We build rack servers and need a hot-swap tray for one 3.5-inch disk drive.
Technicians change drives from the front aisle while the server runs.

1. Volume: 500,000 a year. Cost: at most 6 dollars assembled, tooling apart.
2. Drive: SFF-8301, 101.35 to 101.85 mm wide, 147 long, 26.1 high, up to 800 g. The 6-32 side holes are 28.5 and 130.1 mm from the connector end, 6.35 above the underside. Circuitry underneath must not touch metal.
3. Use our stock drive screws: 6-32 x 3/16, 100° flat head, 0.6 N m. They enter the drive 2 to 3.5 mm, heads not proud.
4. Bay: side tracks 53.6 mm left and 54.0 right of the drive's centreline, 20.4 high, starting 2.6 above the tray's underside. The next tray or the roof is 28.2 to 28.7 above that underside.
5. Seated, the drive's connector end is 184 mm behind the bay's mouth. The left wall has a full-height cut-out, 6 long, starting 5.5 behind the mouth, with 4 mm free beyond it. The front may stand 8 mm proud.
6. The connector takes up to 45 N over its last 4 mm. The hand should need at most 20 N, in or out.
7. One hand, no tools. Release takes at most 10 N; pulling alone must not release. Whatever the hand pulls must take 50 N.
8. Screening: air openings at most 5 mm across; contacts to the bay and neighbouring trays at most 10 mm apart around the front.
9. The drive gives off 10 W. Pass 0.6 l/s from the front at 10 Pa or less.
10. Two backplane lamps, 52 mm right of centre, 13.1 and 17.5 above the underside and 3 behind the drive, must show separately at the front.
11. Mass without drive: at most 300 g.
12. Plastics V-0, except pieces under 2 g.

We have press, moulding and assembly halls, a toolroom and machining, and regular suppliers of castings, extrusions, springs, turned parts, plating, painting and fasteners.

The designer's answer:

## What the loads come to

- A drive screw at 0.6 N m pulls about 0.6 / (0.2 × 0.0035) = 860 N.
- The connector's 45 N is more than twice what the hand may give, so the tray needs leverage over at least 4 mm.
- A hand's 50 N, 75 mm from a pivot, makes 3,750 N mm. This governs the front end.
- The tracks leave 2.7 mm beside the widest drive on the left and 3.1 on the right, for structure, screw heads and light.

## Choosing the layout

| Question | Chosen | Alternative | Why it loses |
|---|---|---|---|
| Frame | Steel pan with cast side rails | One zinc casting | A 102 × 165 floor weighs about 135 g at a castable 1.2 mm, against 106 g in 0.8 steel, before openings. It would also be a large, thin casting |
| Rails | Zinc | PC-ABS | Saves about 75 g and 0.9 dollars (estimates), but the screw seats carry 860 N on 25 mm², or 34 MPa, and would creep |
| Seating | Cam lever | Fixed handle | The hand gives the full 45 N |
| Lever | Zinc | PC-ABS | The arm sees 190 MPa |
| Top contact | Steel fingers | Conductive foam | Every swap drags it sideways |

The cost aim favours pressed sheet for the large pieces, and stakes, snaps and welds over screws.

## A pocket for drives of different widths

The pocket is 102 mm wide, so the widest drive has 0.15 mm to spare and the narrowest leaves 0.65. A rigid wall would resist the screws. The right wall therefore hangs on four S-shaped links cut in the floor. Each is a bar 1.4 × 0.8 mm that yields at roughly 15 N, so the screws draw the wall in easily. The cast rail keeps it upright. Its front tab has 0.3 mm of play each way at the rivets, but its countersunk screw centres it, so for the narrowest drives the rail must bend by up to 0.65 mm. Its stress is still to be worked out.

With the wall against the drive, wall and rail are 2.2 mm thick at the screw seat. The 4.76 mm screw enters the drive by 2.56. Heads are flush on the left and 0.8 below the face on the right.

A 0.5 mm film insulates the circuit board. It also lifts the drive over the pan's R0.65 bends: at that height the bend is within 0.02 mm of the wall. The film is glued only left of the links, which must slide under it.

Floor windows and slots remove about 44 g. Without them the tray would weigh 309 g.

## Turning 45 N into a light push

The lever turns on a pin at the left. Two hooks swing out behind the front edge of the bay's cut-out and draw the tray in. A hook's corner, 8.96 mm from the pin, engages at about 37° and gives 5.2 mm of travel. The connector costs the hand 45 × 9 / 75 = 5.4 N. On opening, a heel presses on the bay's mouth and draws the connector apart.

At 55° the hooks lie inside the rails' width and two shoulders on the bezel stop the lever, which becomes the handle. With 50 N at its tip:

- The arm beside the first window is two strips of about 4 × 3.3 mm: 2,740 / 14.5 = 190 MPa.
- The shoulders bear about 6 mm from the pin, so they take 625 N and the pin 675 N.
- Each 4 mm lug carries 340 N: 340 / (2.9 × 4) = 29 MPa.

## A latch that a pull cannot open

A pawl hooks over a tooth near the lever's tip. Its barb is in line with its shaft, so a pull has no arm to turn it. The button pushes the pawl's arm. The barb overlaps the tooth by 1.2 mm, 13 mm from the shaft, and the button acts at 19.3 mm, so release comes after about 1.8 mm of a 3 mm stroke. The return spring, at 1.4 N/mm, makes that 3 to 6 N. A torsion spring then swings the lever out until its heel meets the bay's mouth, and the hand pulls it on from there.

## Screen, air and light

The screen wall has 52 hexagonal holes, 3.8 mm across flats and 4.4 across corners. Together they pass 650 mm². At 0.6 l/s the air moves at 0.92 m/s, a velocity head of 0.5 Pa. The windows in bezel and lever are larger in total.

Eleven fingers at 8.2 mm pitch rise to 29.2 mm above the underside, so the next surface flattens them by 0.5 to 1.0 mm. A contact at each side meets the bay's wall. A leaf spring in each rail damps rattle. The left one presses harder, which holds the tray against the right track.

Two light pipes run in channels in the right rail and step inward ahead of the drive. They are one moulding; its two bridges are 1.5 mm long, to keep light from crossing.

## How each piece is made

| Piece | Material | Process | What it asks of the shape |
|---|---|---|---|
| Pan, shield | Galvanised steel, 0.8 and 0.6 | Progressive die | Bend reliefs; honeycomb webs of 0.8 |
| Film | PC V0, 0.5 | Steel-rule die | Round corners |
| Finger strip, side contacts, rail springs | Stainless 301, 0.1, 0.08 and 0.15 | Multi-slide | Generous bend radii |
| Rails | Zinc | Hot-chamber casting | Draft; pegs cast on |
| Lever | Zinc | Casting with one slide, drilled, painted | Parting at mid height |
| Bezel | PC-ABS V0 | Moulded front to back, two slides | Cored bosses, thin ribs |
| Light pipes | Clear PC V0 | Polished mould | Gate on the front bridge, so both fill alike |
| Button, pawl | Acetal | Two-plate moulds | No undercuts |
| Pin | Steel C10C | Headed, zinc plated, staked | Small head |
| Lever spring, button spring | Stainless wire, 301 and 304 | Coiled | Room to wind and compress |

Bought: four 2 × 3 semi-tubular rivets and two 3 × 10 countersunk thread-forming screws.

## Putting it together

1. Set the shield on the pan's two pips and spot weld it. Stick on the film and snap in the finger strip.
2. Lay springs and light pipes in the rails, push the rails on from the sides and stake their pegs.
3. Add the side contacts and set the rivets.
4. Separately, fit the lever spring, lever, pin, button, pawl and button spring to the bezel.
5. Slide this head onto the shield's two tongues and drive the screws from the drive side.

## Check against the brief

| Need | Verdict |
|---|---|
| 1 Cost | Not costed. Pressed sheet, staking and snaps serve it; cast rails work against it. A costing at 500,000 a year must show the 6 dollars before release |
| 2 Drive | Pocket of 102 mm and film underneath meet it; for the narrowest drives the right rail's bending stress is still to be worked out |
| 3 Screws | Met: 2.56 mm deep, heads flush or below |
| 4 Tracks and height | Met: 107.2 mm over the rails in 107.6, rails 20 high; head top at 27.6, fingers compress |
| 5 Depth | Met: 6 mm proud of 8 allowed; the hooks use 2.5 of the 4 mm beyond the cut-out |
| 6 Hand force | Connector, latch and lever spring meet it by calculation: closing about 12 N (connector 5.4, latch about 6, spring 0.3); opening about 5 N. The drag of the contacts and rail springs comes on top and is to be tested |
| 7 Release | Met by calculation: 3 to 6 N |
| 7 Pull of 50 N | Missed at the pin: 3.6 mm between the middles of cheek and lug give 340 × 3.6 / 2.4 = 510 MPa, and C10C yields at about 300 to 400. It must be thicker or of stronger steel. The arm's 190 MPa is near zinc's yield, about 220, without the notch at the window's corners, so it needs more section. Lugs hold in bearing; their walls round the pin are to be worked out, bezel screws to be tested |
| 8 Air openings | Met: 4.4 mm |
| 8 Contact spacing | Missed at the hinge: 8.2 mm along the strip, but about 15 mm of the top edge is bare where the hooks swing. The underside relies on the fingers of the tray below, so the lowest tray has no contact of its own there. Before release, short fingers on the shield's flange behind the hooks must bring the gaps at the hinge, round the corner to the side contact, to 10 mm or less, and the bay's floor must carry a finger strip under the lowest tray. The model does not yet have either |
| 9 Air | To be tested, and doubtful: three walls at three velocity heads each give under 5 Pa, but the gaps over drive and rails, about 115 to 170 mm², add about 8 to 16 Pa before friction. Work out what the hollows under the drive relieve; if too little, the buyer must grant more height or pressure |
| 10 Lamps | Pipes line up; brightness and separation to be tested |
| 11 Mass | Met: 265 g |
| 12 Flame class | Met: only the acetal button and pawl, each under 2 g, are not V-0 |

Open until changed, except the last, which I accept:

- About 35 N sideways on the right rail's tip, with no drive fitted, bends the links (estimate). They must be wider.
- A finger can bend a side contact if it presses it in more than about 2 mm. The bezel needs a rib to stop it sooner.
- Fingers flattened more than 0.7 mm slide their front hooks clear of the flange. The surface pressing them holds them until they rise again. Normal use reaches 1.0 mm, so the hooks must be longer.
- The honeycomb opens only about 22% of the front, which leaves little for hotter drives.

design.py (build123d, millimetres) builds the pieces and their assembly, and ends with product, the parts list, where each made piece names the folder of its shop programs. Its other words: bodies: what moves as one, the first standing still; joins: how the copies of a body hold; joints: a tree, each at 0 in the pose drawn; after: joints that move first; holds_by: the pair that keeps a setting, or hand, or load; flexible: thin and springy; stops: copies that meet at the end of a range; followers: pushed along until they touch; springs: their two ends; order: each copy with the way it comes from, and how far; show: about six seconds of the product at work; set: formed after fitting; part_of: the larger machine; carries: the load of its use; yearly: how many are made in a year; spec: the ratings, loads, sizes and flows of such a product; turn: leaves its place by turning; tools: tool points with their payload. Part 1 of 2:

FILE: design.py
"""3.5-inch hot-swap drive tray. The lever end is +y; y = 0 is the drive side of the vent wall."""
from math import asin, atan2, degrees, hypot, pi, radians, tan

from build123d import *


DRAFT, SLIM_DRAFT, CORE_DRAFT, ROUND = 1, 0.6, 3, 0.8
UP = (Align.CENTER, Align.CENTER, Align.MIN)
DOWN = (Align.CENTER, Align.CENTER, Align.MAX)

# Pan and film. Pocket and side holes take a 3.5-inch drive to SFF-8301. Its four screws, 6-32 x 3/16 with
# 100-degree flat heads to ASME B18.6.3, sit flush in the rails and go 2.5 deep into the drive.
POCKET_X, DRIVE_END = 51, -165
PAN_T, PAN_R, FILM_T = 0.8, 0.65, 0.5  # the film lifts the drive's edges clear of the bends
DRIVE_HOLES = [(DRIVE_END + y, PAN_T + FILM_T + 6.35) for y in (28.5, 130.1)]
DRIVE_HOLE_D, RAIL_HOLE_D, DRIVE_SINK_D = 4.1, 4.3, 7.1
FLOOR_X, WALL_X, WALL_TOP = POCKET_X - PAN_R, POCKET_X + PAN_T, 11.6
WALL_FRONT, PAN_REAR, PAN_FRONT, RELIEF = -6.2, -157.6, 11.8, 1.1
PAN_SECTION = [(-WALL_X + PAN_T / 2, WALL_TOP), (-WALL_X + PAN_T / 2, PAN_T / 2, PAN_R),
               (WALL_X - PAN_T / 2, PAN_T / 2, PAN_R), (WALL_X - PAN_T / 2, WALL_TOP)]
TAB_X, TAB_L = 3.3, 5
WINDOW, WINDOW_PITCH, WINDOW_AT = (26.3, 17.4), (30.3, 21), (-34.1, -14.5)
SLOT_W, SLOT_PITCH, SLOT_STEP, SLOT_AT = 3, 6, 15, (-46.3, -65.2)
LONG, HALVES, THIRDS, SHORT = [(0, 4), (4, 6)], [(0, 3), (3, 6)], [(0, 2), (2, 5), (5, 6)], [(0, 1), (2, 3), (5, 6)]
SLOT_COLUMNS = [LONG, HALVES, THIRDS, HALVES, LONG, HALVES, THIRDS, SHORT, SHORT, HALVES, THIRDS, HALVES, LONG, HALVES, THIRDS]
PILOTS, PILOT_D = [(-1.3, -85.8), (-1.3, -130.6)], 5
GAP_X, GAP_W, GAP_L, GAP_PITCH, GAP_Y = 42.6, 3.6, 26.5, 44.2, -81.4
LINK_SLIT, LINK_END = 1.1, 2.5  # four S-shaped links let the right wall follow the drive's width; its cast rail keeps it upright
LINK_R, FILM_X, FILM_FRONT, FILM_INSET = 5, 50, -2.3, 0.8
PIPS, PIP_D, PIP_H = [(-30, 7), (30, 7)], 2.5, 0.4  # half shears that locate the shield for welding
STAKES = [(y, 7.3) for y in (-20, -43.5, -78, -113.5, -143.5)]
STAKE_D, STAKE_HOLE_D, STAKE_HEAD_D = 2.4, 2.8, 3.7

# The head's outline is symmetric about MID, and its pieces measure z from there.
MID, HEAD_Z = 14, 13.6  # reaches just above the drive's lid
NOSE_Y, NOSE_Z, BEVEL_Y = 25, 10.4, 21  # bevel along the front edges of bezel and lever
SCREWS, SCREW_D, SCREW_L, SCREW_HEAD_D = [(-32.4, 0), (30, 0)], 3, 10, 5.5
PEGS, PEG_D, PEG_SLOT = [(-38, 0), (38.2, 0)], 2.4, 4.4
OUTER_RIVETS, INNER_RIVETS = [(-45, 2.1), (43, 5.1)], [(-33.7, -5.2), (34.5, -5.2)]
RIVET_D, RIVET_HEAD_D, RIVET_HEAD_H, RIVET_GRIP, RIVET_BORE, RIVET_SET_D = 2, 3.7, 0.6, 1.8, 1.5, 3
TAB_PLAY = 0.3  # round screws, pegs and rivets in the rails' tabs, for the scatter of the frame and the right wall's travel

# Shield
SHIELD_T, SHIELD_R, SHIELD_Z, FLANGE_Y = 0.6, 0.8, MID - PAN_T, 16.6
SHIELD_SECTION = [(FLANGE_Y, SHIELD_Z - SHIELD_T / 2), (SHIELD_T / 2, SHIELD_Z - SHIELD_T / 2, SHIELD_R),
                  (SHIELD_T / 2, SHIELD_T / 2 - SHIELD_Z, SHIELD_R), (PAN_FRONT, SHIELD_T / 2 - SHIELD_Z)]
CORNER = [(-WALL_X, 4.5), (-46, 4.5), (-40.7, 10)]  # clears the lever's hooks
HEX_AF, HEX_PITCH, HEX_STEP, HEX_X, HEX_COLUMNS, HEX_ROWS = 3.8, 4.6, 4, -25.2, 13, 4
HEX_TOP = (HEX_ROWS - 0.5) * HEX_PITCH / 2 + HEX_AF / 2
EYE_Y, EYE_L, EYE_W, TONGUE_W, TONGUE_Z = 13.3, 2.5, 7.7, 3.7, SHIELD_Z - 1.2
TONGUE_SECTION = [(18.3, TONGUE_Z), (15.7, TONGUE_Z, SHIELD_T), (14, SHIELD_Z - SHIELD_T / 2, SHIELD_T),
                  (EYE_Y, SHIELD_Z - SHIELD_T / 2)]  # two tongues step down and tuck into the bezel
COLLAR_D, COLLAR_H = 2.2, 0.6  # seat of the button spring

# Finger strip, side contacts and rail springs
FOIL_T, FOIL_R = 0.1, 0.4
FINGERS, FINGER_PITCH, STRIP_X, SLIT_W = 11, 8.2, -38.1, 0.7
FINGER_X = [STRIP_X + (i + 0.5) * FINGER_PITCH for i in range(FINGERS)]
TONGUES_X = FINGER_X[3], FINGER_X[5]
CROWN, CROWN_R, CROWN_SLIT, STRIP_FRONT, LIP_Z = (7.7, SHIELD_Z + 2.4), 6.5, 5.2, 13.5, SHIELD_Z - 1.7
HOOK_Z, HOOK_L = HEX_TOP - FOIL_R - FOIL_T / 2, 2.6
HOOK_BARB = 0.7  # of the front hooks under the flange; their slanted legs lead them over the eyes' edges
STRIP_SECTION = [(HOOK_L, HOOK_Z), (-FOIL_T / 2, HOOK_Z, FOIL_R), (-FOIL_T / 2, SHIELD_Z - 0.35, SHIELD_R + SHIELD_T), (*CROWN, CROWN_R),
                 (13.9, SHIELD_Z - 0.1, FOIL_R), (13.9, SHIELD_Z - 1.5, FOIL_R), (EYE_Y - HOOK_BARB, SHIELD_Z - 0.7)]  # hooks at both ends
HOOKS_X, HOOK_W = [HEX_X + i * HEX_STEP for i in (2, 6, 10)], 1.8
# A side contact measures x from its rail's face and stands under 2 proud of it. Pressed flush, its foot lifts and its free tip
# lands on a bed in the bezel and slides there, without set.
CONTACT_H, CONTACT_FINGERS = 17, 5
CONTACT_T, FOOT_X, FOOT_LIFT, BED_X = 0.08, -13.6, 1.3, -2.3
CONTACT_SECTION = [(FOOT_X, SHIELD_T + CONTACT_T / 2), (-1.4, SHIELD_T + CONTACT_T / 2, FOIL_R), (2.4, 6, 2.5), (-0.5, 10)]
# The left rail spring stands further out than the right one, and holds the tray against the bay's right track.
LEAF_T, LEAF_R, LEAF_W, LEAF_SPAN, LEAF_FOOT, LEAF_RISE, LEAF_AT = 0.15, 1, 4, 22, 3, 2.9, (-96, 6.5)
LEAF_SECTION = [(LEAF_T / 2, -LEAF_SPAN / 2 - LEAF_FOOT), (LEAF_T / 2, -LEAF_SPAN / 2, LEAF_R), (LEAF_RISE, 0, 8),
                (LEAF_T / 2, LEAF_SPAN / 2, LEAF_R), (LEAF_T / 2, LEAF_SPAN / 2 + LEAF_FOOT)]

# Rails and light pipes. The die-cast rails slide in the server's own bay.
RAIL_X, RAIL_TAB_X, RAIL_TIP = {-1: 53.2, 1: 54}, {-1: 27.7, 1: 26}, {-1: -165.3, 1: -167.5}
RAIL_Z, RAIL_TOP, RAIL_TAB_T, RAIL_STEP, RAIL_R, GUSSET = 2.6, 22.6, 1.8, (-152.5, 13), 1.5, 2
PIPE_W, PIPE_H, PIPES_Z, PIPE_X, PIPE_NOSE_X, PIPE_JOG = 1.9, 2.2, (-0.9, 3.5), 52, 49.3, (-7, -1.5)
# The bridges are too short for light to cross. The front one is the gate, so both pipes fill alike and the melt meets in the rear one.
BRIDGES = [(DRIVE_HOLES[1][0], PIPE_X + PIPE_W / 2), (DRIVE_HOLES[0][0], PIPE_X + 0.2)]  # y and outer face
BRIDGE_L, PIPE_PLAY, PIPE_SHIFT = 1.5, 0.15, 2  # the pipes are threaded through the tab PIPE_SHIFT inward of their beds
LUGS_Y, LUG_L, LUG_Z = (-61, -152), 1.5, WALL_TOP - 1.8  # trapped behind the pan's wall

# Lever, about its pivot
PIVOT, OPEN = (-47.1, 14.4), 55
PIN_D, PIN_HEAD_D, PIN_HEAD_H, PIN_HOLE_D, PIN_SET_D, PIN_POINT = 2.9, 3.4, 0.7, 3, 3.7, 0.5  # shank and staked tail
CHEEK_R = 4.2
CHEEK_Z, CHEEK_ROOT, CHEEK_DRAFT = HEAD_Z - 3.5, 5.2, 1.5
ARM_BACK, ARM_FRONT, LEVER_FRONT, LABEL_BACK = 6.1, 8.4, NOSE_Y - PIVOT[1], 8.7
CAM_HOOK = [(-8.2, -CHEEK_R), (-9, -2.2), (-8.9, -1), (-6.6, -1)]  # bears on the bay's cut-out
THROAT, HEEL = [(-4.4, 1.1), (-3.6, 4.2)], (-5.3, 6.9)  # the heel pries on the bay's mouth to unplug the drive
LEVER_FACE = [(0.2, LEVER_FRONT), (17.9, LEVER_FRONT), (21.5, ARM_FRONT), (69.6, ARM_FRONT), (73.1, LEVER_FRONT),
              (76.4, LEVER_FRONT), (75.8, 9.2), (70, ARM_BACK)]
RIB_X, RIB_Z = (19, 69), HEAD_Z - 0.5
HOLLOW_H = 13  # behind the label land
VENTS_X, VENT_PITCH, VENT_W, VENT_H = (-19.9, -4.7, 10.5), 15.2, 13.9, 18.4  # more open than the honeycomb behind them
WIRE_D, COIL_R, COIL_TURNS, COIL_PITCH, WIND_UP = 0.7, 2.3, 10, 0.85, 100
FIXED_TIP, MOVING_TIP = (-2.5, -9.4), (10, LABEL_BACK - WIRE_D / 2)
COIL_ROOM = 2.9  # from the pivot to the walls that centre the coil for the pin

# Bezel
BODY_Z, ROOM_Z, BLOCK_Z, LUG_T, SHOULDER_T = SHIELD_Z - 0.9, 10.3, CHEEK_Z - 0.2, 4, 4.3
BLOCK_X, BLOCK_SHOULDER, BLOCK_R, BAND_Y, FACE_Y, BEZEL_FRONT = -41.5, 13, 3.7, 17, 19.1, 24.6
FACE_DROP = 0.4  # the face falls away toward the pivot, so that the lever shuts on it beside the tooth
SIDE_X, BEZEL_X, NOTCH_Y, BEZEL_WALL, PARTITION, PEG_L = 52.6, 53.6, 23.2, 1.6, 1.2, 2.8
BEZEL_FACE = [(SIDE_X, 12), (53, 12.5), (53.1, BAND_Y), (BEZEL_X, BAND_Y), (53.3, BEVEL_Y), (52.4, BEZEL_FRONT, 0.5), (47.6, BEZEL_FRONT, 0.8),
              (46.5, NOTCH_Y), (35.7, NOTCH_Y), (34, BEZEL_FRONT, 1), (30.5, BEZEL_FRONT, 1), (23.9, FACE_Y), (BLOCK_X, FACE_Y - FACE_DROP)]
STOP_H, STOP_REACH, STOP_BACK = 3.4, (9, 7.8, 3.5), [(-45.2, 9), (-44.6, 8), (-45.9, 6.9), (-45.9, 5.7)]
ROOM_Y, ROOM_SLOPE, GROOVE_Z, BOSS_D, BOSS_HOLE_D = 21.6, (24.5, 29.6), BODY_Z - 0.6, 6, 2.4
BUTTON_X, BUTTON_W, BUTTON_H, BUTTON_FACE, BUTTON_WALL, STROKE = 41.1, 10.4, 13, 24.4, 1.2, 3
SEAT_Y, SEAT_T, LEG_W, LEG_T, LEG_END, BARB, PLAY = 15, 1.5, 5, 1, 11.8, 0.6, 0.15
PUSHER_W, PUSHER_H, PUSHER_END = 2.2, 1.6, 11.3  # on the button's axis, so that it doesn't cock

# Pawl, about its shaft; the barb's face lies in line with the shaft, so a pull can't open it
SHAFT_D, PAWL_ARM_Z, PAWL_ARM_H, PAWL_ARM_T, PAWL_FOOT = 3, 6.4, 5.2, 2.6, -9
SHAFT = (21.4, SHIELD_T + SHAFT_D / 2 + 0.2)
CATCH_Y, CATCH, OVERTRAVEL, NUB, NUB_W, PAWL_SWING = 13, 1.2, 0.3, 0.5, 1.4, 8.8
TOOTH_H, TOOTH_L, TOOTH_LEAD, TOOTH_PLAY, STEM_T = 10, 3.3, 0.8, 1.3, 1.9
SPRING_AT, SPRING_D, SPRING_WIRE, SPRING_COILS, SPRING_FREE, POST_D, POST_L = (37.8, PAWL_ARM_Z), 4.5, 0.5, 6, 10, 3.5, 3.5
SPRING_L = PUSHER_END - PAWL_ARM_T - NUB - SHIELD_T


def bent(section, t):
    """The face of a strip t thick; section lists points on its middle line, with the inside radius at each bend."""
    with BuildSketch() as strip:
        with BuildLine():
            FilletPolyline([p[:2] for p in section], radius=[p[2] + t / 2 for p in section[1:-1]])
        trace(line_width=t)
    return strip.sketch


def outline(*corners):
    """A face through corners (u, v) or (u, v, radius), which looks toward +z."""
    face = Face(Wire.make_polygon([c[:2] for c in corners]))
    for u, v, radius in (c for c in corners if len(c) == 3):
        face = face.fillet_2d(radius, [face.vertices().sort_by_distance((u, v))[0]])
    return face if face.normal_at().Z > 0 else -face


def span(u0, u1, v0, v1, *radius):
    return outline(*[(u, v, *radius) for u, v in ((u0, v0), (u1, v0), (u1, v1), (u0, v1))])


def mirrored(*half):
    """A side view (y, z) that is symmetric about z = 0."""
    return outline(*half, *[(y, -z) for y, z in reversed(half)])


def block(x0, x1, y0, y1, z0, z1):
    return Solid.make_box(abs(x1 - x0), abs(y1 - y0), abs(z1 - z0), Plane((min(x0, x1), min(y0, y1), min(z0, z1))))


def drawn(face, y0, y1, draft=DRAFT):
    """A face (x, z) at y0, drawn to y1 and shrinking by the draft on its way."""
    return Solid.extrude_taper(Plane.XZ.offset(-y0) * face, (0, y1 - y0, 0), draft)


def across(face, x0, x1, draft=CORE_DRAFT):
    """A face (y, z) at x0, drawn to x1 and shrinking by the draft on its way."""
    return Solid.extrude_taper(Plane.YZ.offset(x0) * face, (x1 - x0, 0, 0), draft)


def disc(x, z, d):
    return Face(Wire.make_circle(d / 2, Plane((x, z, 0))))


def on_wall(points, y=0, z=0):
    """Places (x, z) on the vent wall, with their axes toward the drive."""
    return Locations(*[Plane.XZ.offset(-y) * Pos(x, z + up) for x, up in points])


def on_side(points, x, side):
    """Places (y, z) on a side face, with their axes along side."""
    return Locations(*[Plane((x, y, z), x_dir=(0, 1, 0), z_dir=(side, 0, 0)).location for y, z in points])


def floor_openings():
    with BuildSketch() as openings:
        with Locations(*[(WINDOW_AT[0] + i * WINDOW_PITCH[0], WINDOW_AT[1] - j * WINDOW_PITCH[1])
                         for i in range(3) for j in range(3) if (i, j) != (1, 2)]):
            RectangleRounded(*WINDOW, 1)
        for i, column in enumerate(SLOT_COLUMNS):
            for first, last in column:
                with Locations((SLOT_AT[0] + i * SLOT_PITCH, SLOT_AT[1] - (first + last) * SLOT_STEP / 2)):
                    SlotOverall((last - first) * SLOT_STEP - SLOT_W, SLOT_W, rotation=90)
        with Locations(PILOTS):
            Circle(PILOT_D / 2)
        with Locations((GAP_X + GAP_W / 2, GAP_Y)), GridLocations(0, GAP_PITCH, 1, 3):
            RectangleRounded(GAP_W, GAP_L, 0.5)
    return openings.sketch


def make_pan():
    root, link_l = WALL_FRONT + RELIEF, GAP_PITCH - GAP_L
    with BuildPart() as pan:
        with BuildSketch(Plane.XZ.offset(-WALL_FRONT)):
            add(bent(PAN_SECTION, PAN_T))
            add(span(-FLOOR_X, FLOOR_X, -1, 1), mode=Mode.SUBTRACT)
        extrude(amount=WALL_FRONT - PAN_REAR, dir=(0, -1, 0))
        with BuildSketch():
            add(outline((-FLOOR_X, PAN_REAR), (TAB_X, PAN_REAR, 0.5), (TAB_X, PAN_REAR - TAB_L, 2), (GAP_X, PAN_REAR - TAB_L, 2),
                        (GAP_X, PAN_REAR + LINK_R + 1), (GAP_X + LINK_SLIT, PAN_REAR + LINK_R + 1), (GAP_X + LINK_SLIT, PAN_REAR, LINK_R),
                        (FLOOR_X, PAN_REAR), (FLOOR_X, root), (WALL_X, root, 0.5), (WALL_X, PAN_FRONT, 0.5),
                        (CORNER[2][0], PAN_FRONT, 0.5), CORNER[2], CORNER[1], (*CORNER[0], 0.5), (-WALL_X, root, 0.5), (-FLOOR_X, root)))
            add(floor_openings(), mode=Mode.SUBTRACT)
            for i, way in enumerate((-1, -1, 1, 1)):  # two slits leave each link
                y, reach = GAP_Y + (i - 1.5) * GAP_PITCH, 2 if i < 3 else RELIEF
                with Locations((GAP_X + LINK_SLIT / 2, y + way * (LINK_END + reach) / 2)):
                    SlotOverall(link_l - LINK_END + reach, LINK_SLIT, rotation=90, mode=Mode.SUBTRACT)
                with Locations((GAP_X + GAP_W - LINK_SLIT / 2, y - way * (LINK_END + reach) / 2)):
                    SlotOverall(link_l - LINK_END + reach, LINK_SLIT, rotation=90, mode=Mode.SUBTRACT)
            for x0, x1 in ((GAP_X, WALL_X + 1), (-WALL_X - 1, -FLOOR_X + RELIEF)):  # bend reliefs
                with Locations(((x0 + x1) / 2, WALL_FRONT + RELIEF / 2)):
                    SlotOverall(x1 - x0, RELIEF, mode=Mode.SUBTRACT)
        extrude(amount=PAN_T)
        with Locations(PIPS):
            Cylinder(PIP_D / 2, PAN_T + PIP_H, align=UP)
            Cylinder(PIP_D / 2, PIP_H, align=UP, mode=Mode.SUBTRACT)
        for side in (-1, 1):
            with on_side(DRIVE_HOLES, side * POCKET_X, -side):
                Hole(DRIVE_HOLE_D / 2, PAN_T)
            with on_side(STAKES, side * POCKET_X, -side):
                CounterSinkHole(STAKE_HOLE_D / 2, STAKE_HEAD_D / 2, PAN_T, 90)
    return pan.part


def make_film():
    rear = PAN_REAR + FILM_INSET
    with BuildPart() as film:
        with BuildSketch():
            add(outline((-FILM_X, FILM_FRONT, 0.5), (-FILM_X, rear, 1.5), (TAB_X + 0.3, rear, 1), (TAB_X + 0.3, rear - TAB_L, 2),
                        (GAP_X, rear - TAB_L, 2), (GAP_X, rear, 1), (FILM_X, rear, 2), (FILM_X, FILM_FRONT, 0.5)))
            add(floor_openings(), mode=Mode.SUBTRACT)
        extrude(amount=FILM_T)
    return film.part


def make_shield():
    with BuildPart() as shield:
        with BuildSketch(Plane.YZ):
            add(bent(SHIELD_SECTION, SHIELD_T))
        extrude(amount=WALL_X, both=True)
        with BuildSketch():  # outline of the flanges, and eyes for the finger strip
            add(outline(*CORNER, (CORNER[2][0], FLANGE_Y), (-WALL_X, FLANGE_Y)))
            with Locations([(FINGER_X[i], EYE_Y + EYE_L / 2) for i in (0, 2, 6, 8)]):
                RectangleRounded(EYE_W, EYE_L, 0.3)
            add(span(TONGUES_X[0] - 3, TONGUES_X[1] + 3, EYE_Y, FLANGE_Y))
            add(span(FINGER_X[10] - EYE_W / 2, WALL_X, EYE_Y, FLANGE_Y))
        extrude(amount=SHIELD_Z, both=True, mode=Mode.SUBTRACT)
        with BuildSketch(*[Plane.YZ.offset(x) for x in TONGUES_X]):
            add(bent(TONGUE_SECTION, SHIELD_T))
        extrude(amount=TONGUE_W / 2, both=True)
        with BuildSketch():  # a hole and a slot for the pan's pips
            add(disc(*PIPS[0], PIP_D + 0.15))
            with Locations(PIPS[1]):
                SlotOverall(PIP_D + 1, PIP_D + 0.15)
        extrude(amount=-SHIELD_Z, mode=Mode.SUBTRACT)
        with BuildSketch(Plane.XZ.offset(-SHIELD_T)):
            with Locations(SPRING_AT):
                Circle((COLLAR_D + SHIELD_T) / 2)
        extrude(amount=-COLLAR_H)
        with BuildSketch(Plane.XZ):
            with Locations([(HEX_X + i * HEX_STEP, HEX_TOP - HEX_AF / 2 - (j + i % 2 / 2) * HEX_PITCH)
                            for i in range(HEX_COLUMNS) for j in range(HEX_ROWS)]):
                RegularPolygon(HEX_AF / 2, 6, major_radius=False)
            for points, d in ((SCREWS, SCREW_D + 0.4), (PEGS[:1], PEG_D + 0.2), (OUTER_RIVETS + INNER_RIVETS, RIVET_D + 0.1), ([SPRING_AT], COLLAR_D)):
                with Locations(points):
                    Circle(d / 2)
            with Locations(PEGS[1]):
                SlotOverall(PEG_SLOT, PEG_D + 0.2)
            with Locations((WALL_X, sum(PIPES_Z) / 2)):  # notch for the light pipes
                RectangleRounded(2 * (WALL_X - PIPE_NOSE_X) + PIPE_W + 1, PIPES_Z[1] - PIPES_Z[0] + PIPE_H + 1, 0.5)
        extrude(amount=-SHIELD_T - COLLAR_H, mode=Mode.SUBTRACT)
    return shield.part

def make_finger_strip():
    x0, x1 = STRIP_X, STRIP_X + FINGERS * FINGER_PITCH
    with BuildPart() as strip:
        with BuildSketch(Plane.YZ.offset(x0)):
            add(bent(STRIP_SECTION, FOIL_T))
        extrude(amount=x1 - x0, dir=(1, 0, 0))
        with BuildPart(mode=Mode.SUBTRACT):  # the lip keeps three hooks
            add(block(x0, x1, -1, HOOK_L, 0, LIP_Z))
            add([block(x - HOOK_W / 2, x + HOOK_W / 2, -1, HOOK_L, 0, LIP_Z) for x in HOOKS_X], mode=Mode.SUBTRACT)
        with BuildPart(mode=Mode.SUBTRACT):  # every other finger keeps a hook
            add([block(x0, x1, STRIP_FRONT, FLANGE_Y, 0, CROWN[1]), block(x0, x1, CROWN[0], FLANGE_Y, 0, SHIELD_Z - 0.3)])
            add([block(x - EYE_W / 2 + 0.6, x + EYE_W / 2 - 0.6, 0, FLANGE_Y, 0, CROWN[1]) for x in FINGER_X[::2]], mode=Mode.SUBTRACT)
        with BuildSketch(Plane.XY.offset(LIP_Z)):
            with Locations([(x + FINGER_PITCH / 2, y) for x in FINGER_X[:-1] for y in (-1, CROWN[0], STRIP_FRONT + 1.8)]):
                SlotOverall(CROWN_SLIT, SLIT_W, rotation=90)
        extrude(amount=CROWN[1], mode=Mode.SUBTRACT)
    return strip.part


def make_side_contact():
    """Drawn for the right side; turned over about y it fits the left, by its other rivet hole."""
    with BuildPart() as contact:
        with BuildSketch():
            add(bent(CONTACT_SECTION, CONTACT_T))
        extrude(amount=CONTACT_H / 2, both=True)
        with BuildSketch(Plane.YZ.offset(BED_X)):
            with Locations((CONTACT_SECTION[2][1] - 0.3, 0)), GridLocations(0, CONTACT_H / CONTACT_FINGERS, 1, CONTACT_FINGERS - 1):
                SlotOverall(6.4, 0.5)
        extrude(amount=5, mode=Mode.SUBTRACT)
        with BuildSketch(Plane.XZ):
            with Locations([(side * x - RAIL_X[side], side * z) for side, (x, z) in zip((-1, 1), OUTER_RIVETS)]):
                Circle(RIVET_D / 2 + 0.05)
            with Locations((PIPE_NOSE_X - RAIL_X[1], sum(PIPES_Z) / 2)):
                RectangleRounded(PIPE_W + 0.8, PIPES_Z[1] - PIPES_Z[0] + PIPE_H + 0.8, 0.4)
        extrude(amount=-1, mode=Mode.SUBTRACT)
    return contact.part


def make_rail_spring():
    with BuildPart() as leaf:
        with BuildSketch():
            add(bent(LEAF_SECTION, LEAF_T))
        extrude(amount=LEAF_W / 2, both=True)
    return leaf.part


def make_rail(side, staked=True):
    """side: -1 left, 1 right. The pegs are cast on and staked flush into the pan's wall."""
    inner, outer, tip, tab = side * POCKET_X, side * RAIL_X[side], RAIL_TIP[side], side * RAIL_TAB_X[side]
    own = lambda points: [p for p in points if side * p[0] > 0]
    gusset = GUSSET if side < 0 else 0.3
    top = [(RAIL_STEP[0], RAIL_TOP), RAIL_STEP, (tip, RAIL_STEP[1], 1)] if side < 0 else [(tip + 2, RAIL_TOP), (tip, RAIL_TOP - 3)]
    with BuildPart() as rail:
        with BuildSketch():
            add(outline((outer, tip), (outer, 0, RAIL_R), (tab, 0), (tab, -RAIL_TAB_T), (inner - side * gusset, -RAIL_TAB_T),
                        (inner, -RAIL_TAB_T - gusset), (inner, tip + 4), (inner - 0.5 * (side < 0), tip)))
        extrude(amount=RAIL_TOP)
        side_view = outline((1, RAIL_Z), (1, RAIL_TOP), *top, (tip, RAIL_Z + 3), (tip + 8, RAIL_Z))  # with the tapered tip
        add(across(side_view, outer, tab - side, DRAFT), mode=Mode.INTERSECT)
        add(block(inner, side * WALL_X, WALL_FRONT + 0.3, tip if side > 0 else PAN_REAR - 0.3, 0, WALL_TOP + 0.2), mode=Mode.SUBTRACT)
        with on_side(DRIVE_HOLES, side * min(RAIL_X.values()), side):  # both sides take screws of one length
            CounterSinkHole(RAIL_HOLE_D / 2, DRIVE_SINK_D / 2, 3, 100)
        for length, depth in ((LEAF_SPAN - 0.6, 3), (LEAF_SPAN + 2 * LEAF_FOOT + 1.4, LEAF_T + 0.15)):  # window and bed of the rail spring
            room = Pos(LEAF_AT) * span(-length / 2, length / 2, -LEAF_W / 2 - 0.25, LEAF_W / 2 + 0.25)
            add(across(room, side * WALL_X, side * (WALL_X + depth)), mode=Mode.SUBTRACT)
        sink, lean = (STAKE_HEAD_D - STAKE_HOLE_D) / 2, PAN_T * tan(radians(CORE_DRAFT))
        head = pi * sink / 12 * (STAKE_HEAD_D**2 + STAKE_HEAD_D * STAKE_HOLE_D + STAKE_HOLE_D**2)
        with on_side(STAKES, side * WALL_X, -side):
            if staked:
                Cylinder(STAKE_D / 2, PAN_T, align=UP)
            else:
                Cone(STAKE_D / 2 + lean, STAKE_D / 2 - lean, PAN_T - sink + head / (pi * STAKE_D**2 / 4), align=UP)
        if staked:
            with on_side(STAKES, inner, -side):
                Cone(STAKE_HOLE_D / 2, STAKE_HEAD_D / 2, sink, align=DOWN)
        with on_wall(own(SCREWS), -RAIL_TAB_T, MID):
            CounterSinkHole(SCREW_D / 2 + TAB_PLAY, SCREW_HEAD_D / 2, RAIL_TAB_T, 90)
        with BuildSketch(Plane.XZ):  # a hole for the left peg, a slot for the right one
            with Locations([(x, MID + z) for x, z in own(PEGS)]):
                Circle(PEG_D / 2 + TAB_PLAY) if side < 0 else SlotOverall(PEG_SLOT, PEG_D + 2 * TAB_PLAY)
        extrude(amount=RAIL_TAB_T, mode=Mode.SUBTRACT)
        for points, metal in ((INNER_RIVETS, SHIELD_T), (OUTER_RIVETS, SHIELD_T + CONTACT_T)):
            with on_wall(own(points), -RAIL_TAB_T, MID):
                CounterBoreHole(RIVET_D / 2 + TAB_PLAY, RIVET_HEAD_D / 2 + TAB_PLAY, RAIL_TAB_T + metal - RIVET_GRIP, RAIL_TAB_T)
        if side > 0:  # beds of the light pipes
            floor, low, high = PIPE_X + PIPE_W / 2 + PIPE_PLAY, MID + PIPES_Z[0], MID + PIPES_Z[1]
            for z in (low, high):
                z0, z1 = z - PIPE_H / 2 - 2 * PIPE_PLAY, z + PIPE_H / 2 + 2 * PIPE_PLAY
                bed = across(span(tip - 1, -RAIL_TAB_T, z0, z1), inner - gusset, floor)
                add(bed.fillet(ROUND / 2, bed.faces().sort_by(Axis.X)[-1].edges().filter_by(Axis.Y)), mode=Mode.SUBTRACT)
                add(block(PIPE_NOSE_X - PIPE_W / 2 - PIPE_SHIFT - PIPE_PLAY, inner, -RAIL_TAB_T, 0, z0, z1), mode=Mode.SUBTRACT)
            add([across(span(y - BRIDGE_L - 0.4, y + BRIDGE_L + 0.4, low, high), inner, x + PIPE_PLAY) for y, x in BRIDGES], mode=Mode.SUBTRACT)
            add([across(span(y - LUG_L / 2 - 0.4, y + LUG_L / 2 + 0.4, LUG_Z - 0.3, low), inner, floor) for y in LUGS_Y], mode=Mode.SUBTRACT)
    return rail.part


def make_left_rail():
    return make_rail(-1)


def make_right_rail():
    return make_rail(1)


def pipe_edge(offset):
    return [(PIPE_X + offset, RAIL_TIP[1] + 0.5), (PIPE_X + offset, PIPE_JOG[0], 8), (PIPE_NOSE_X + offset, PIPE_JOG[1], 8), (PIPE_NOSE_X + offset, BEZEL_FRONT)]


def make_light_pipes():
    with BuildPart() as pipes:
        with BuildSketch(*[Plane.XY.offset(z) for z in PIPES_Z]):
            add(outline(*pipe_edge(PIPE_W / 2), *reversed(pipe_edge(-PIPE_W / 2))))
        extrude(amount=PIPE_H / 2, both=True)
        chamfer(pipes.edges().group_by(Axis.Y)[-1], 0.3)  # leads the noses into the bezel
        add([block(PIPE_X - PIPE_W / 2, x, y - BRIDGE_L / 2, y + BRIDGE_L / 2, *PIPES_Z) for y, x in BRIDGES])
        add([block(WALL_X + 0.1, PIPE_X + PIPE_W / 2, y - LUG_L / 2, y + LUG_L / 2, LUG_Z - MID, PIPES_Z[0]) for y in LUGS_Y])
    return pipes.part


def bezel_rooms():
    """What the core takes out of the bezel from behind"""
    rear, inside = SHIELD_T, FACE_Y - BEZEL_WALL
    left, right = VENTS_X[0] - VENT_PITCH / 2 - PARTITION / 2, VENTS_X[-1]
    tube_w, tube_h = BUTTON_W / 2 + BUTTON_WALL + 0.1, BUTTON_H / 2 + BUTTON_WALL + 0.1
    with BuildPart() as rooms:
        add(drawn(span(right, RAIL_X[1] + BED_X - 1, -ROOM_Z, ROOM_Z, ROUND), rear, BEZEL_FRONT))  # latch and light pipes, open to the last air passage
        with BuildSketch():
            add(outline((right, rear), (SIDE_X, rear), (SIDE_X, ROOM_Y), (ROOM_SLOPE[1], ROOM_Y), (ROOM_SLOPE[0], inside), (right, inside)))
        extrude(amount=ROOM_Z, both=True, mode=Mode.INTERSECT)
        add(drawn(span(BLOCK_X + 0.6, left, -ROOM_Z, ROOM_Z, ROUND), rear, inside))  # behind the lever's label land
        add(drawn(span(BUTTON_X - tube_w, BUTTON_X + tube_w, -tube_h, tube_h), SEAT_Y - SEAT_T, BEZEL_FRONT, -DRAFT), mode=Mode.SUBTRACT)
        boss_x, rib = SCREWS[1][0], PEG_D / 2 + 0.1
        ribs = [span(BLOCK_X, left + 0.5, -rib, rib), span(boss_x, PEGS[1][0] + rib, -rib, rib), span(boss_x - PARTITION / 2, boss_x + PARTITION / 2, -BODY_Z, 0)]
        for face in [disc(*at, BOSS_D) for at in SCREWS] + ribs:  # screw bosses, and the ribs that tie them and carry the pegs
            add(drawn(face, rear, BEZEL_FRONT, -SLIM_DRAFT), mode=Mode.SUBTRACT)
        add([drawn(disc(*at, BOSS_HOLE_D), rear, floor - 0.5, SLIM_DRAFT) for at, floor in zip(SCREWS, (inside, ROOM_Y))])
        add(block(left + PARTITION + 1, right, rear, rear + 0.4, -ROOM_Z + 0.5, ROOM_Z - 0.5))  # the partitions stand off the honeycomb
        for x in VENTS_X:  # air passages
            add(drawn(span(x - (VENT_PITCH - PARTITION) / 2, x + (VENT_PITCH - PARTITION) / 2, -ROOM_Z, ROOM_Z, ROUND), rear, FACE_Y))
        x, seat = PIVOT[0] - COIL_ROOM, PIVOT[1] - COIL_ROOM
        for x1, z, front in ((x + 2, BLOCK_Z - LUG_T, seat), (BLOCK_X - 1, BODY_Z - SHOULDER_T, seat - SEAT_T)):  # the lever spring's fixed leg
            add(drawn(span(x, x1, -z, z, ROUND / 2), rear, front, SLIM_DRAFT))
    return rooms.part


def coil_room():
    """The seat of the lever spring, open to the front"""
    z = BLOCK_Z - LUG_T
    room = drawn(span(-BEZEL_X, PIVOT[0] + COIL_ROOM, -z, z), PIVOT[1] - COIL_ROOM, FACE_Y, -SLIM_DRAFT)
    return room - block(-BEZEL_X - 1, PIVOT[0] - COIL_ROOM, 0, BLOCK_SHOULDER, -HEAD_Z, HEAD_Z)


def make_bezel():
    rear, nose = SHIELD_T, PIVOT[1] + BLOCK_R
    with BuildPart() as bezel:
        with BuildSketch():
            add(outline((-SIDE_X + 0.2, rear), (SIDE_X - 0.2, rear), *BEZEL_FACE, (BLOCK_X - 0.1, nose),
                        (PIVOT[0] - BLOCK_R + 0.1, nose, BLOCK_R - 0.2), (PIVOT[0] - BLOCK_R, BLOCK_SHOULDER), (-SIDE_X, BLOCK_SHOULDER)))
        extrude(amount=HEAD_Z, both=True)
        with BuildSketch(Plane.YZ):
            add(mirrored((rear, BODY_Z - 0.7), (rear + 0.7, BODY_Z - 0.15), (BAND_Y, BODY_Z), (BAND_Y, HEAD_Z), (BEVEL_Y, HEAD_Z - 0.1), (NOSE_Y, NOSE_Z)))
        extrude(amount=BEZEL_X, both=True, mode=Mode.INTERSECT)
        along, across = Vector(-1, 0).rotate(Axis.Z, OPEN), Vector(0, -1).rotate(Axis.Z, OPEN)
        stop = [tuple(Vector(PIVOT) + across * (CHEEK_R - 0.2) + along * s)[:2] for s in STOP_REACH]
        for way in (-1, 1):  # flats under the lever's cheeks
            with BuildSketch(Plane.XY.offset(way * BLOCK_Z)):
                add(outline((-BEZEL_X, stop[0][1]), stop[0], stop[2], (BLOCK_X, PIVOT[1] - CHEEK_R), (BLOCK_X, NOSE_Y), (-BEZEL_X, NOSE_Y)))
            extrude(amount=way * HEAD_Z, mode=Mode.SUBTRACT)
            with BuildSketch(Plane.XY.offset(way * BLOCK_Z)):
                add(outline(*stop[1:], *STOP_BACK))
            extrude(amount=way * STOP_H)
            face, h = way * RAIL_X[way], CONTACT_H / 2 + 0.3  # room for a side contact's foot, and the bed of its tip
            add(block(face + way * (FOOT_X - 0.2), face, 0, rear + CONTACT_T + FOOT_LIFT, -h, h), mode=Mode.SUBTRACT)
            add(drawn(span(face + way * BED_X, face, -h, h), rear, BLOCK_SHOULDER, SLIM_DRAFT), mode=Mode.SUBTRACT)
        add([bezel_rooms(), coil_room()], mode=Mode.SUBTRACT)
        with Locations(PIVOT):
            Cylinder(PIN_D / 2 + 0.1, 2 * HEAD_Z, mode=Mode.SUBTRACT)
        for x in FINGER_X[::2]:  # grooves under the finger strip's hooks
            add(drawn(span(x - EYE_W / 2, x + EYE_W / 2, GROOVE_Z, HEAD_Z), rear, BAND_Y, SLIM_DRAFT), mode=Mode.SUBTRACT)
        for x in TONGUES_X:  # a groove leads each tongue into a slot under the band
            w, h = TONGUE_W / 2 + 0.6, SHIELD_T / 2 + 0.4
            add(drawn(span(x - w, x + w, TONGUE_Z - h, TONGUE_Z + h), rear, FACE_Y, SLIM_DRAFT), mode=Mode.SUBTRACT)
        for z, w in ((ROOM_Z - 1, SHAFT_D + 0.2), (-HEAD_Z, SHAFT_D - 0.1)):  # notches for the pawl's shaft
            with BuildSketch(Plane.XY.offset(z)):
                with Locations((SHAFT[0], SHAFT[1] - 1)):
                    SlotCenterToCenter(2, w, rotation=90)
            extrude(amount=HEAD_Z - ROOM_Z + 1, mode=Mode.SUBTRACT)
        w, h = BUTTON_W / 2 + PLAY, BUTTON_H / 2 + PLAY  # front openings
        add(drawn(span(BUTTON_X - w, BUTTON_X + w, -h, h, ROUND), SEAT_Y, BEZEL_FRONT, -SLIM_DRAFT), mode=Mode.SUBTRACT)
        add(block(BUTTON_X - LEG_W / 2 - 0.3, BUTTON_X + LEG_W / 2 + 0.3, SEAT_Y - SEAT_T, SEAT_Y, -h, h), mode=Mode.SUBTRACT)
        add(block(VENTS_X[-1], SHAFT[0] + 1.4, FACE_Y - BEZEL_WALL, FACE_Y, -TOOTH_H / 2 - TOOTH_PLAY, TOOTH_H / 2 + TOOTH_PLAY), mode=Mode.SUBTRACT)
        w, h = PIPE_W / 2 + PLAY, PIPE_H / 2 + PLAY
        add([drawn(span(PIPE_NOSE_X - w, PIPE_NOSE_X + w, z - h, z + h), BEZEL_FRONT, BEVEL_Y, -DRAFT) for z in PIPES_Z], mode=Mode.SUBTRACT)
        for x, z in PEGS:
            peg = drawn(disc(x, z, PEG_D), rear, -PEG_L)
            add(peg.fillet(ROUND, peg.faces().sort_by(Axis.Y)[0].edges()))
    return bezel.part


def cheek_gap():
    """The room between the lever's cheeks."""
    gap = drawn(span(-12, CHEEK_R + 1, -CHEEK_Z, CHEEK_Z), CHEEK_ROOT, -HEAD_Z, -CHEEK_DRAFT)
    return gap.fillet(ROUND / 2, gap.faces().sort_by(Axis.Y)[-1].edges().filter_by(Axis.X))


def lever_windows():
    """The hollow behind the label land, and three windows for air"""
    hollow = drawn(span(0.5, RIB_X[0] - 1.5, -HOLLOW_H / 2, HOLLOW_H / 2, ROUND), CHEEK_ROOT, LABEL_BACK, CORE_DRAFT)
    hollow = hollow.fillet(ROUND / 2, hollow.faces().sort_by(Axis.Y)[-1].edges())
    return [hollow, *[drawn(span(x - PIVOT[0] - VENT_W / 2, x - PIVOT[0] + VENT_W / 2, -VENT_H / 2, VENT_H / 2, ROUND), CHEEK_R, LEVER_FRONT, CORE_DRAFT) for x in VENTS_X]]


def make_lever(hole_d=PIN_HOLE_D):
    tooth_x, tooth_y = SHAFT[0] + CATCH / 2 - PIVOT[0], SHAFT[1] + CATCH_Y - OVERTRAVEL - PIVOT[1]
    stem_x = tooth_x - CATCH - 0.6
    with BuildPart() as lever:
        with BuildSketch():
            with BuildLine():
                Polyline(THROAT[1], HEEL, *LEVER_FACE, (CHEEK_R, ARM_BACK), (CHEEK_R, 0))
                RadiusArc((CHEEK_R, 0), (0, -CHEEK_R), CHEEK_R)
                Polyline((0, -CHEEK_R), *CAM_HOOK)
                ThreePointArc(CAM_HOOK[-1], *THROAT)
            make_face()
        extrude(amount=HEAD_Z, taper=DRAFT)
        with BuildSketch(Plane.YZ):  # bevel
            add(outline((BEVEL_Y - PIVOT[1], HEAD_Z), (LEVER_FRONT, NOSE_Z), (LEVER_FRONT, HEAD_Z)))
        extrude(amount=100, both=True, mode=Mode.SUBTRACT)
        with BuildSketch():  # rib that shuts on the bezel
            add(span(*RIB_X, FACE_Y - PIVOT[1], ARM_BACK + 1))
        extrude(amount=RIB_Z, taper=DRAFT)
        with BuildSketch():  # tooth for the pawl
            add(outline((stem_x - STEM_T, ARM_BACK), (stem_x - STEM_T, tooth_y - TOOTH_L), (stem_x, tooth_y - TOOTH_L), (tooth_x, tooth_y - 0.5),
                        (tooth_x, tooth_y), (stem_x, tooth_y), (stem_x, ARM_BACK)))
        extrude(amount=TOOTH_H / 2, taper=DRAFT)
        chamfer(lever.edges().filter_by_position(Axis.Z, TOOTH_H / 2 - 0.1, TOOTH_H / 2 + 0.1).sort_by(Axis.Y)[0], TOOTH_LEAD)
        mirror(about=Plane.XY)
        add(cheek_gap(), mode=Mode.SUBTRACT)
        add(lever_windows(), mode=Mode.SUBTRACT)
        with Locations((0, 0, HEAD_Z)):
            CounterBoreHole(hole_d / 2, PIN_HEAD_D / 2 + 0.15, PIN_HEAD_H, HEAD_Z)
        with Locations(Pos(0, 0, -HEAD_Z) * Rot(180, 0, 0)):
            CounterSinkHole(hole_d / 2, PIN_SET_D / 2, HEAD_Z, 90)
    return lever.part

def pin_profile(staked):
    """Half section (r, z); the pointed tail is staked into the lower cheek's countersink."""
    r, sink = PIN_D / 2, (PIN_SET_D - PIN_D) / 2
    end = -HEAD_Z - (sink**2 * (r + sink / 3) + PIN_POINT**2 * (r - PIN_POINT / 3)) / r**2
    tail = [(r, sink - HEAD_Z), (r + sink, -HEAD_Z), (0, -HEAD_Z)] if staked else [(r, end + PIN_POINT), (r - PIN_POINT, end), (0, end)]
    return [(0, HEAD_Z - 0.25), (0.6, HEAD_Z), (PIN_HEAD_D / 2 - 0.2, HEAD_Z), (PIN_HEAD_D / 2, HEAD_Z - 0.2),
            (PIN_HEAD_D / 2, HEAD_Z - PIN_HEAD_H), (r, HEAD_Z - PIN_HEAD_H), *tail]


def make_pin(staked=True):
    with BuildPart() as pin:
        with BuildSketch(Plane.XZ):
            add(outline(*pin_profile(staked)))
        revolve(axis=Axis.Z)
    return pin.part


def lever_spring_path():
    """Tip and length of each leg, heading of the fixed one, and the angle that the coil winds clockwise between them."""
    legs = [(hypot(*tip) ** 2 - COIL_R**2) ** 0.5 for tip in (FIXED_TIP, MOVING_TIP)]
    first = degrees(atan2(-FIXED_TIP[1], -FIXED_TIP[0]) + asin(COIL_R / hypot(*FIXED_TIP)))
    last = degrees(atan2(MOVING_TIP[1], MOVING_TIP[0]) - asin(COIL_R / hypot(*MOVING_TIP)))
    wrap = 360 * COIL_TURNS + first - last
    z = COIL_PITCH * wrap / 720
    return [(*FIXED_TIP, -z), (*MOVING_TIP, z)], legs, first, wrap


def make_lever_spring():
    tips, _, heading, wrap = lever_spring_path()
    coil = Pos(0, 0, tips[0][2]) * Rot(0, 0, heading + 90) * Edge.make_helix(COIL_PITCH, COIL_PITCH * wrap / 360, COIL_R, lefthand=True)
    with BuildPart() as spring:
        with BuildSketch(Plane(coil @ 0, z_dir=coil % 0)):
            Circle(WIRE_D / 2)
        sweep(path=coil, is_frenet=True)
        for tip, end in zip(tips, (coil @ 0, coil @ 1)):
            with Locations(Plane(tip, z_dir=end - Vector(tip))):
                Cylinder(WIRE_D / 2 - 0.01, (end - Vector(tip)).length + 0.1, align=UP)
    return spring.part


def make_button():
    """Snaps into the bezel from the front; its origin is the middle of its face"""
    w, h, end, catch, skirt = BUTTON_W / 2, BUTTON_H / 2, LEG_END - BUTTON_FACE, SEAT_Y - SEAT_T - BUTTON_FACE, SEAT_Y + STROKE - BUTTON_FACE
    with BuildPart() as button:
        add(drawn(span(-w, w, -h, h, ROUND), skirt, 0, SLIM_DRAFT))
        add(drawn(span(-w + BUTTON_WALL, w - BUTTON_WALL, -h + LEG_T, h - LEG_T), skirt, -SEAT_T, SLIM_DRAFT), mode=Mode.SUBTRACT)
        for way in (-1, 1):
            add(drawn(span(way * LEG_W / 2, way * (w - BUTTON_WALL), -h - 1, h + 1), skirt, -SEAT_T, SLIM_DRAFT), mode=Mode.SUBTRACT)
            with BuildSketch(Plane.YZ):  # snap leg
                add(outline(*[(y, way * z) for y, z in ((skirt, h - LEG_T), (skirt, h), (catch, h + 0.05), (catch, h + BARB),
                                                        (catch - 0.5, h + BARB), (end, h), (end, h - LEG_T + 0.08))]))
            extrude(amount=LEG_W / 2, both=True)
        with BuildSketch(Plane.XY):  # the legs narrow toward their ends
            lean = (skirt - end) * tan(radians(SLIM_DRAFT))
            add([outline((way * LEG_W / 2, skirt), (way * LEG_W / 2, end), (way * (LEG_W / 2 - lean), end)) for way in (-1, 1)])
        extrude(amount=h + BARB, both=True, mode=Mode.SUBTRACT)
        add(drawn(span(-PUSHER_W / 2, PUSHER_W / 2, -PUSHER_H / 2, PUSHER_H / 2), -SEAT_T, PUSHER_END - BUTTON_FACE, SLIM_DRAFT))
        fillet(button.edges().group_by(Axis.Y)[-1], ROUND / 2)
    return button.part


def make_pawl():
    front, nub_x = PUSHER_END - NUB - SHAFT[1], BUTTON_X - SHAFT[0] - 0.4
    back = front - PAWL_ARM_T
    with BuildPart() as pawl:
        for height in (PAWL_ARM_H / 2, PAWL_FOOT - PAWL_ARM_Z):
            with BuildSketch(Plane.XY.offset(PAWL_ARM_Z)):  # blade with the barb
                add(outline((-0.8, 0), (1.1, 0), (2.6, back), (2.6, CATCH_Y + 1.8), (1.1, CATCH_Y + 1.8), (-CATCH / 2, CATCH_Y + 0.4),
                            (-CATCH / 2, CATCH_Y), (0.9, CATCH_Y), (0.9, front)))
            extrude(amount=height, taper=SLIM_DRAFT)
        with BuildSketch(Plane.XY.offset(PAWL_ARM_Z)):  # arm, over the screw boss
            add(span(1.5, nub_x + 2, back, front))
        extrude(amount=PAWL_ARM_H / 2, both=True, taper=SLIM_DRAFT)
        nub_y = front + NUB + (PAWL_ARM_Z - PUSHER_H / 2) * tan(radians(SLIM_DRAFT))
        for height in (PAWL_ARM_H / 2, -PAWL_ARM_Z - PUSHER_H):
            with BuildSketch(Plane.XY.offset(PAWL_ARM_Z)):  # finger, with a nub that reaches down to the button's pusher
                add(outline((nub_x - NUB_W / 2, back), (nub_x + 2, back), (nub_x + 2, front), (nub_x + NUB_W / 2, nub_y, 1), (nub_x - NUB_W / 2, nub_y, 0.6)))
            extrude(amount=height, taper=SLIM_DRAFT)
        with BuildSketch(Plane.XZ):  # shaft, drafted from the parting
            top, foot = (SHAFT_D / 2 - abs(z - PAWL_ARM_Z) * tan(radians(SLIM_DRAFT)) for z in (BODY_Z, -BODY_Z))
            add(outline((0, BODY_Z), (top - 0.5, BODY_Z), (top, BODY_Z - 0.5), (SHAFT_D / 2, PAWL_ARM_Z), (foot, 0.4 - BODY_Z), (foot - 0.4, -BODY_Z), (0, -BODY_Z)))
        revolve(axis=Axis.Z)
        add(drawn(disc(SPRING_AT[0] - SHAFT[0], PAWL_ARM_Z, POST_D), back + 0.2, back - POST_L, 3))
    return pawl.part


def make_button_spring():
    with BuildPart() as spring:
        Cylinder(SPRING_D / 2, SPRING_L, align=UP)
        Cylinder(SPRING_D / 2 - SPRING_WIRE, SPRING_L, align=UP, mode=Mode.SUBTRACT)
    return spring.part


def make_rivet():
    """Semi-tubular, as set; the head's underside is at z = 0."""
    r, tail = RIVET_D / 2, -RIVET_GRIP - 0.45
    with BuildPart() as rivet:
        with BuildSketch(Plane.XZ):
            add(outline((0, RIVET_HEAD_H), (r, RIVET_HEAD_H, 2), (RIVET_HEAD_D / 2, RIVET_HEAD_H / 4), (RIVET_HEAD_D / 2, 0), (r, 0), (r, -RIVET_GRIP),
                        (RIVET_SET_D / 2, -RIVET_GRIP), (RIVET_SET_D / 2, tail, 0.3), (RIVET_BORE / 2, tail, 0.3), (RIVET_BORE / 2, -1.7), (0, -1.4)))
        revolve(axis=Axis.Z)
    return rivet.part


def make_screw():
    """Countersunk, thread forming, T10; the head's top is at z = 0."""
    r = SCREW_D / 2
    with BuildPart() as screw:
        with BuildSketch(Plane.XZ):
            add(outline((0, 0), (SCREW_HEAD_D / 2, 0), (r, r - SCREW_HEAD_D / 2), (r, 0.6 - SCREW_L), (r - 0.5, -SCREW_L), (0, -SCREW_L)))
        revolve(axis=Axis.Z)
        with BuildSketch():
            Circle(1.4)
            with PolarLocations(1.55, 6):
                Circle(0.55, mode=Mode.SUBTRACT)
        extrude(amount=-1, mode=Mode.SUBTRACT)
    return screw.part


HEAD, AT_PIVOT, AT_SHAFT = Pos(0, 0, MID), Pos(*PIVOT, MID), Pos(*SHAFT, MID)

if __name__ == "__main__":
    contact, leaf, rivet, screw = make_side_contact(), make_rail_spring(), make_rivet(), make_screw()
    assembly = Compound(children=[
        Location() * make_pan(),  # Pan-1
        Pos(0, 0, PAN_T) * make_film(),  # Film-1
        HEAD * make_shield(),  # Shield-1
        HEAD * make_finger_strip(),  # Finger strip-1
        *[Pos(side * RAIL_X[side], 0, MID) * Rot(0, 90 - 90 * side, 0) * contact for side in (-1, 1)],  # Side contact
        Location() * make_left_rail(),  # Left rail-1
        Location() * make_right_rail(),  # Right rail-1
        *[Pos(side * WALL_X, *LEAF_AT) * Rot(0, 0, 90 - 90 * side) * leaf for side in (-1, 1)],  # Rail spring
        HEAD * make_light_pipes(),  # Light pipes-1
        *[place * rivet for place in on_wall(OUTER_RIVETS, SHIELD_T + CONTACT_T - RIVET_GRIP, MID)],  # Rivet
        *[place * rivet for place in on_wall(INNER_RIVETS, SHIELD_T - RIVET_GRIP, MID)],  # Rivet
        HEAD * make_bezel(),  # Bezel-1
        *[place * screw for place in on_wall(SCREWS, -RAIL_TAB_T, MID)],  # Screw
        AT_PIVOT * make_lever(),  # Lever-1
        AT_PIVOT * make_pin(),  # Pin-1
        AT_PIVOT * make_lever_spring(),  # Lever spring-1
        Pos(BUTTON_X, BUTTON_FACE, MID) * make_button(),  # Button-1
        AT_SHAFT * make_pawl(),  # Pawl-1
        Pos(SPRING_AT[0], SHIELD_T, MID + SPRING_AT[1]) * Rot(-90, 0, 0) * make_button_spring(),  # Button spring-1
    ])

SPRING_TIPS = [[PIVOT[0] + x, PIVOT[1] + y, MID + z] for x, y, z in lever_spring_path()[0]]
product = {
    "name": "3.5-inch hot-swap drive tray",
    "yearly": 500000,
    "part_of": "rack server",
    "pieces": {
        "Pan": {"folder": "pan", "material": "galvanised steel DX51D", "finish": "zinc steel"},
        "Film": {"folder": "film", "material": "PC V0", "finish": "black plastic"},
        "Shield": {"folder": "shield", "material": "galvanised steel DX51D", "finish": "zinc steel"},
        "Finger strip": {"folder": "finger_strip", "material": "stainless spring steel 301", "finish": "stainless steel", "flexible": True},
        "Side contact": {"folder": "side_contact", "material": "stainless spring steel 301", "finish": "stainless steel", "flexible": True},
        "Rail spring": {"folder": "rail_spring", "material": "stainless spring steel 301", "finish": "stainless steel", "flexible": True},
        "Left rail": {"folder": "left_rail", "material": "zinc", "finish": "#a3a19c zinc", "set": True},
        "Right rail": {"folder": "right_rail", "material": "zinc", "finish": "#a3a19c zinc", "set": True},
        "Light pipes": {"folder": "light_pipes", "material": "PC V0", "finish": "clear"},
        "Bezel": {"folder": "bezel", "material": "PC-ABS V0", "finish": "black plastic"},
        "Lever": {"folder": "lever", "material": "zinc", "finish": "#55504d paint"},
        "Pin": {"folder": "pin", "material": "cold-heading steel C10C", "finish": "zinc steel", "set": True},
        "Lever spring": {"folder": "lever_spring", "material": "stainless spring steel 301", "finish": "stainless steel"},
        "Button": {"folder": "button", "material": "acetal (POM)", "finish": "grey plastic"},
        "Pawl": {"folder": "pawl", "material": "acetal (POM)", "finish": "black plastic"},
        "Button spring": {"folder": "button_spring", "material": "stainless steel 304", "finish": "stainless steel"},
        "Rivet": {"bought": "semi-tubular rivet 2 x 3, oval head, steel, grips 1.8", "material": "zinc steel", "finish": "zinc steel", "grams": 0.09, "set": True},
        "Screw": {"bought": "countersunk thread-forming screw 3 x 10 for plastics, hexalobular T10", "material": "zinc steel", "finish": "zinc steel", "grams": 0.5,
                  "threads": [{"male": True, "d": SCREW_D, "pitch": -1.3, "from": [0, 0, -1.5], "to": [0, 0, -SCREW_L]}]},
    },
    "bodies": {"frame": ["Pan-1"], "lever": ["Lever-1", "Pin-1"], "button": ["Button-1"], "pawl": ["Pawl-1"]},
    "joins": [
        ["Shield-1", "Pan-1", "weld"],  # spot welds through the lower flange
        ["Film-1", "Pan-1", "glue"],  # self-adhesive left of the gaps only, so that the links slide under it
        ["Finger strip-1", "Shield-1", "snap"],
        ["Left rail-1", "Pan-1", "stake"],
        ["Right rail-1", "Pan-1", "stake"],
        *[[f"Rivet-{i}", "Shield-1", "stake"] for i in (3, 4)],  # each rivet's hollow tail is rolled over
        *[[f"Rivet-{i}", f"Side contact-{i}", "stake"] for i in (1, 2)],
        ["Pin-1", "Lever-1", "stake"],
        ["Button-1", "Bezel-1", "snap"],  # its barbs only keep it in, and it still slides
    ],
    "joints": [
        {"name": "button", "type": "slide", "on": "frame", "moves": "button", "at": [BUTTON_X, BUTTON_FACE, MID], "axis": [0, -1, 0], "range": [0, STROKE]},
        {"name": "pawl", "type": "hinge", "on": "frame", "moves": "pawl", "at": [*SHAFT, MID], "axis": [0, 0, -1], "range": [0, PAWL_SWING]},
        {"name": "lever", "type": "hinge", "on": "frame", "moves": "lever", "at": [*PIVOT, MID], "axis": [0, 0, 1], "range": [0, OPEN],
         "after": {"button": STROKE}, "holds_by": ["Pawl-1", "Lever-1"]},  # 0 is pushed home; let go, it rises by OVERTRAVEL to the barb
    ],
    "stops": [
        {"joint": "button", "at": 0, "between": ["Button-1", "Bezel-1"]},
        {"joint": "button", "at": STROKE, "between": ["Button-1", "Bezel-1"]},
        {"joint": "lever", "at": 0, "between": ["Lever-1", "Bezel-1"]},
        {"joint": "lever", "at": OPEN, "between": ["Lever-1", "Bezel-1"]},
    ],
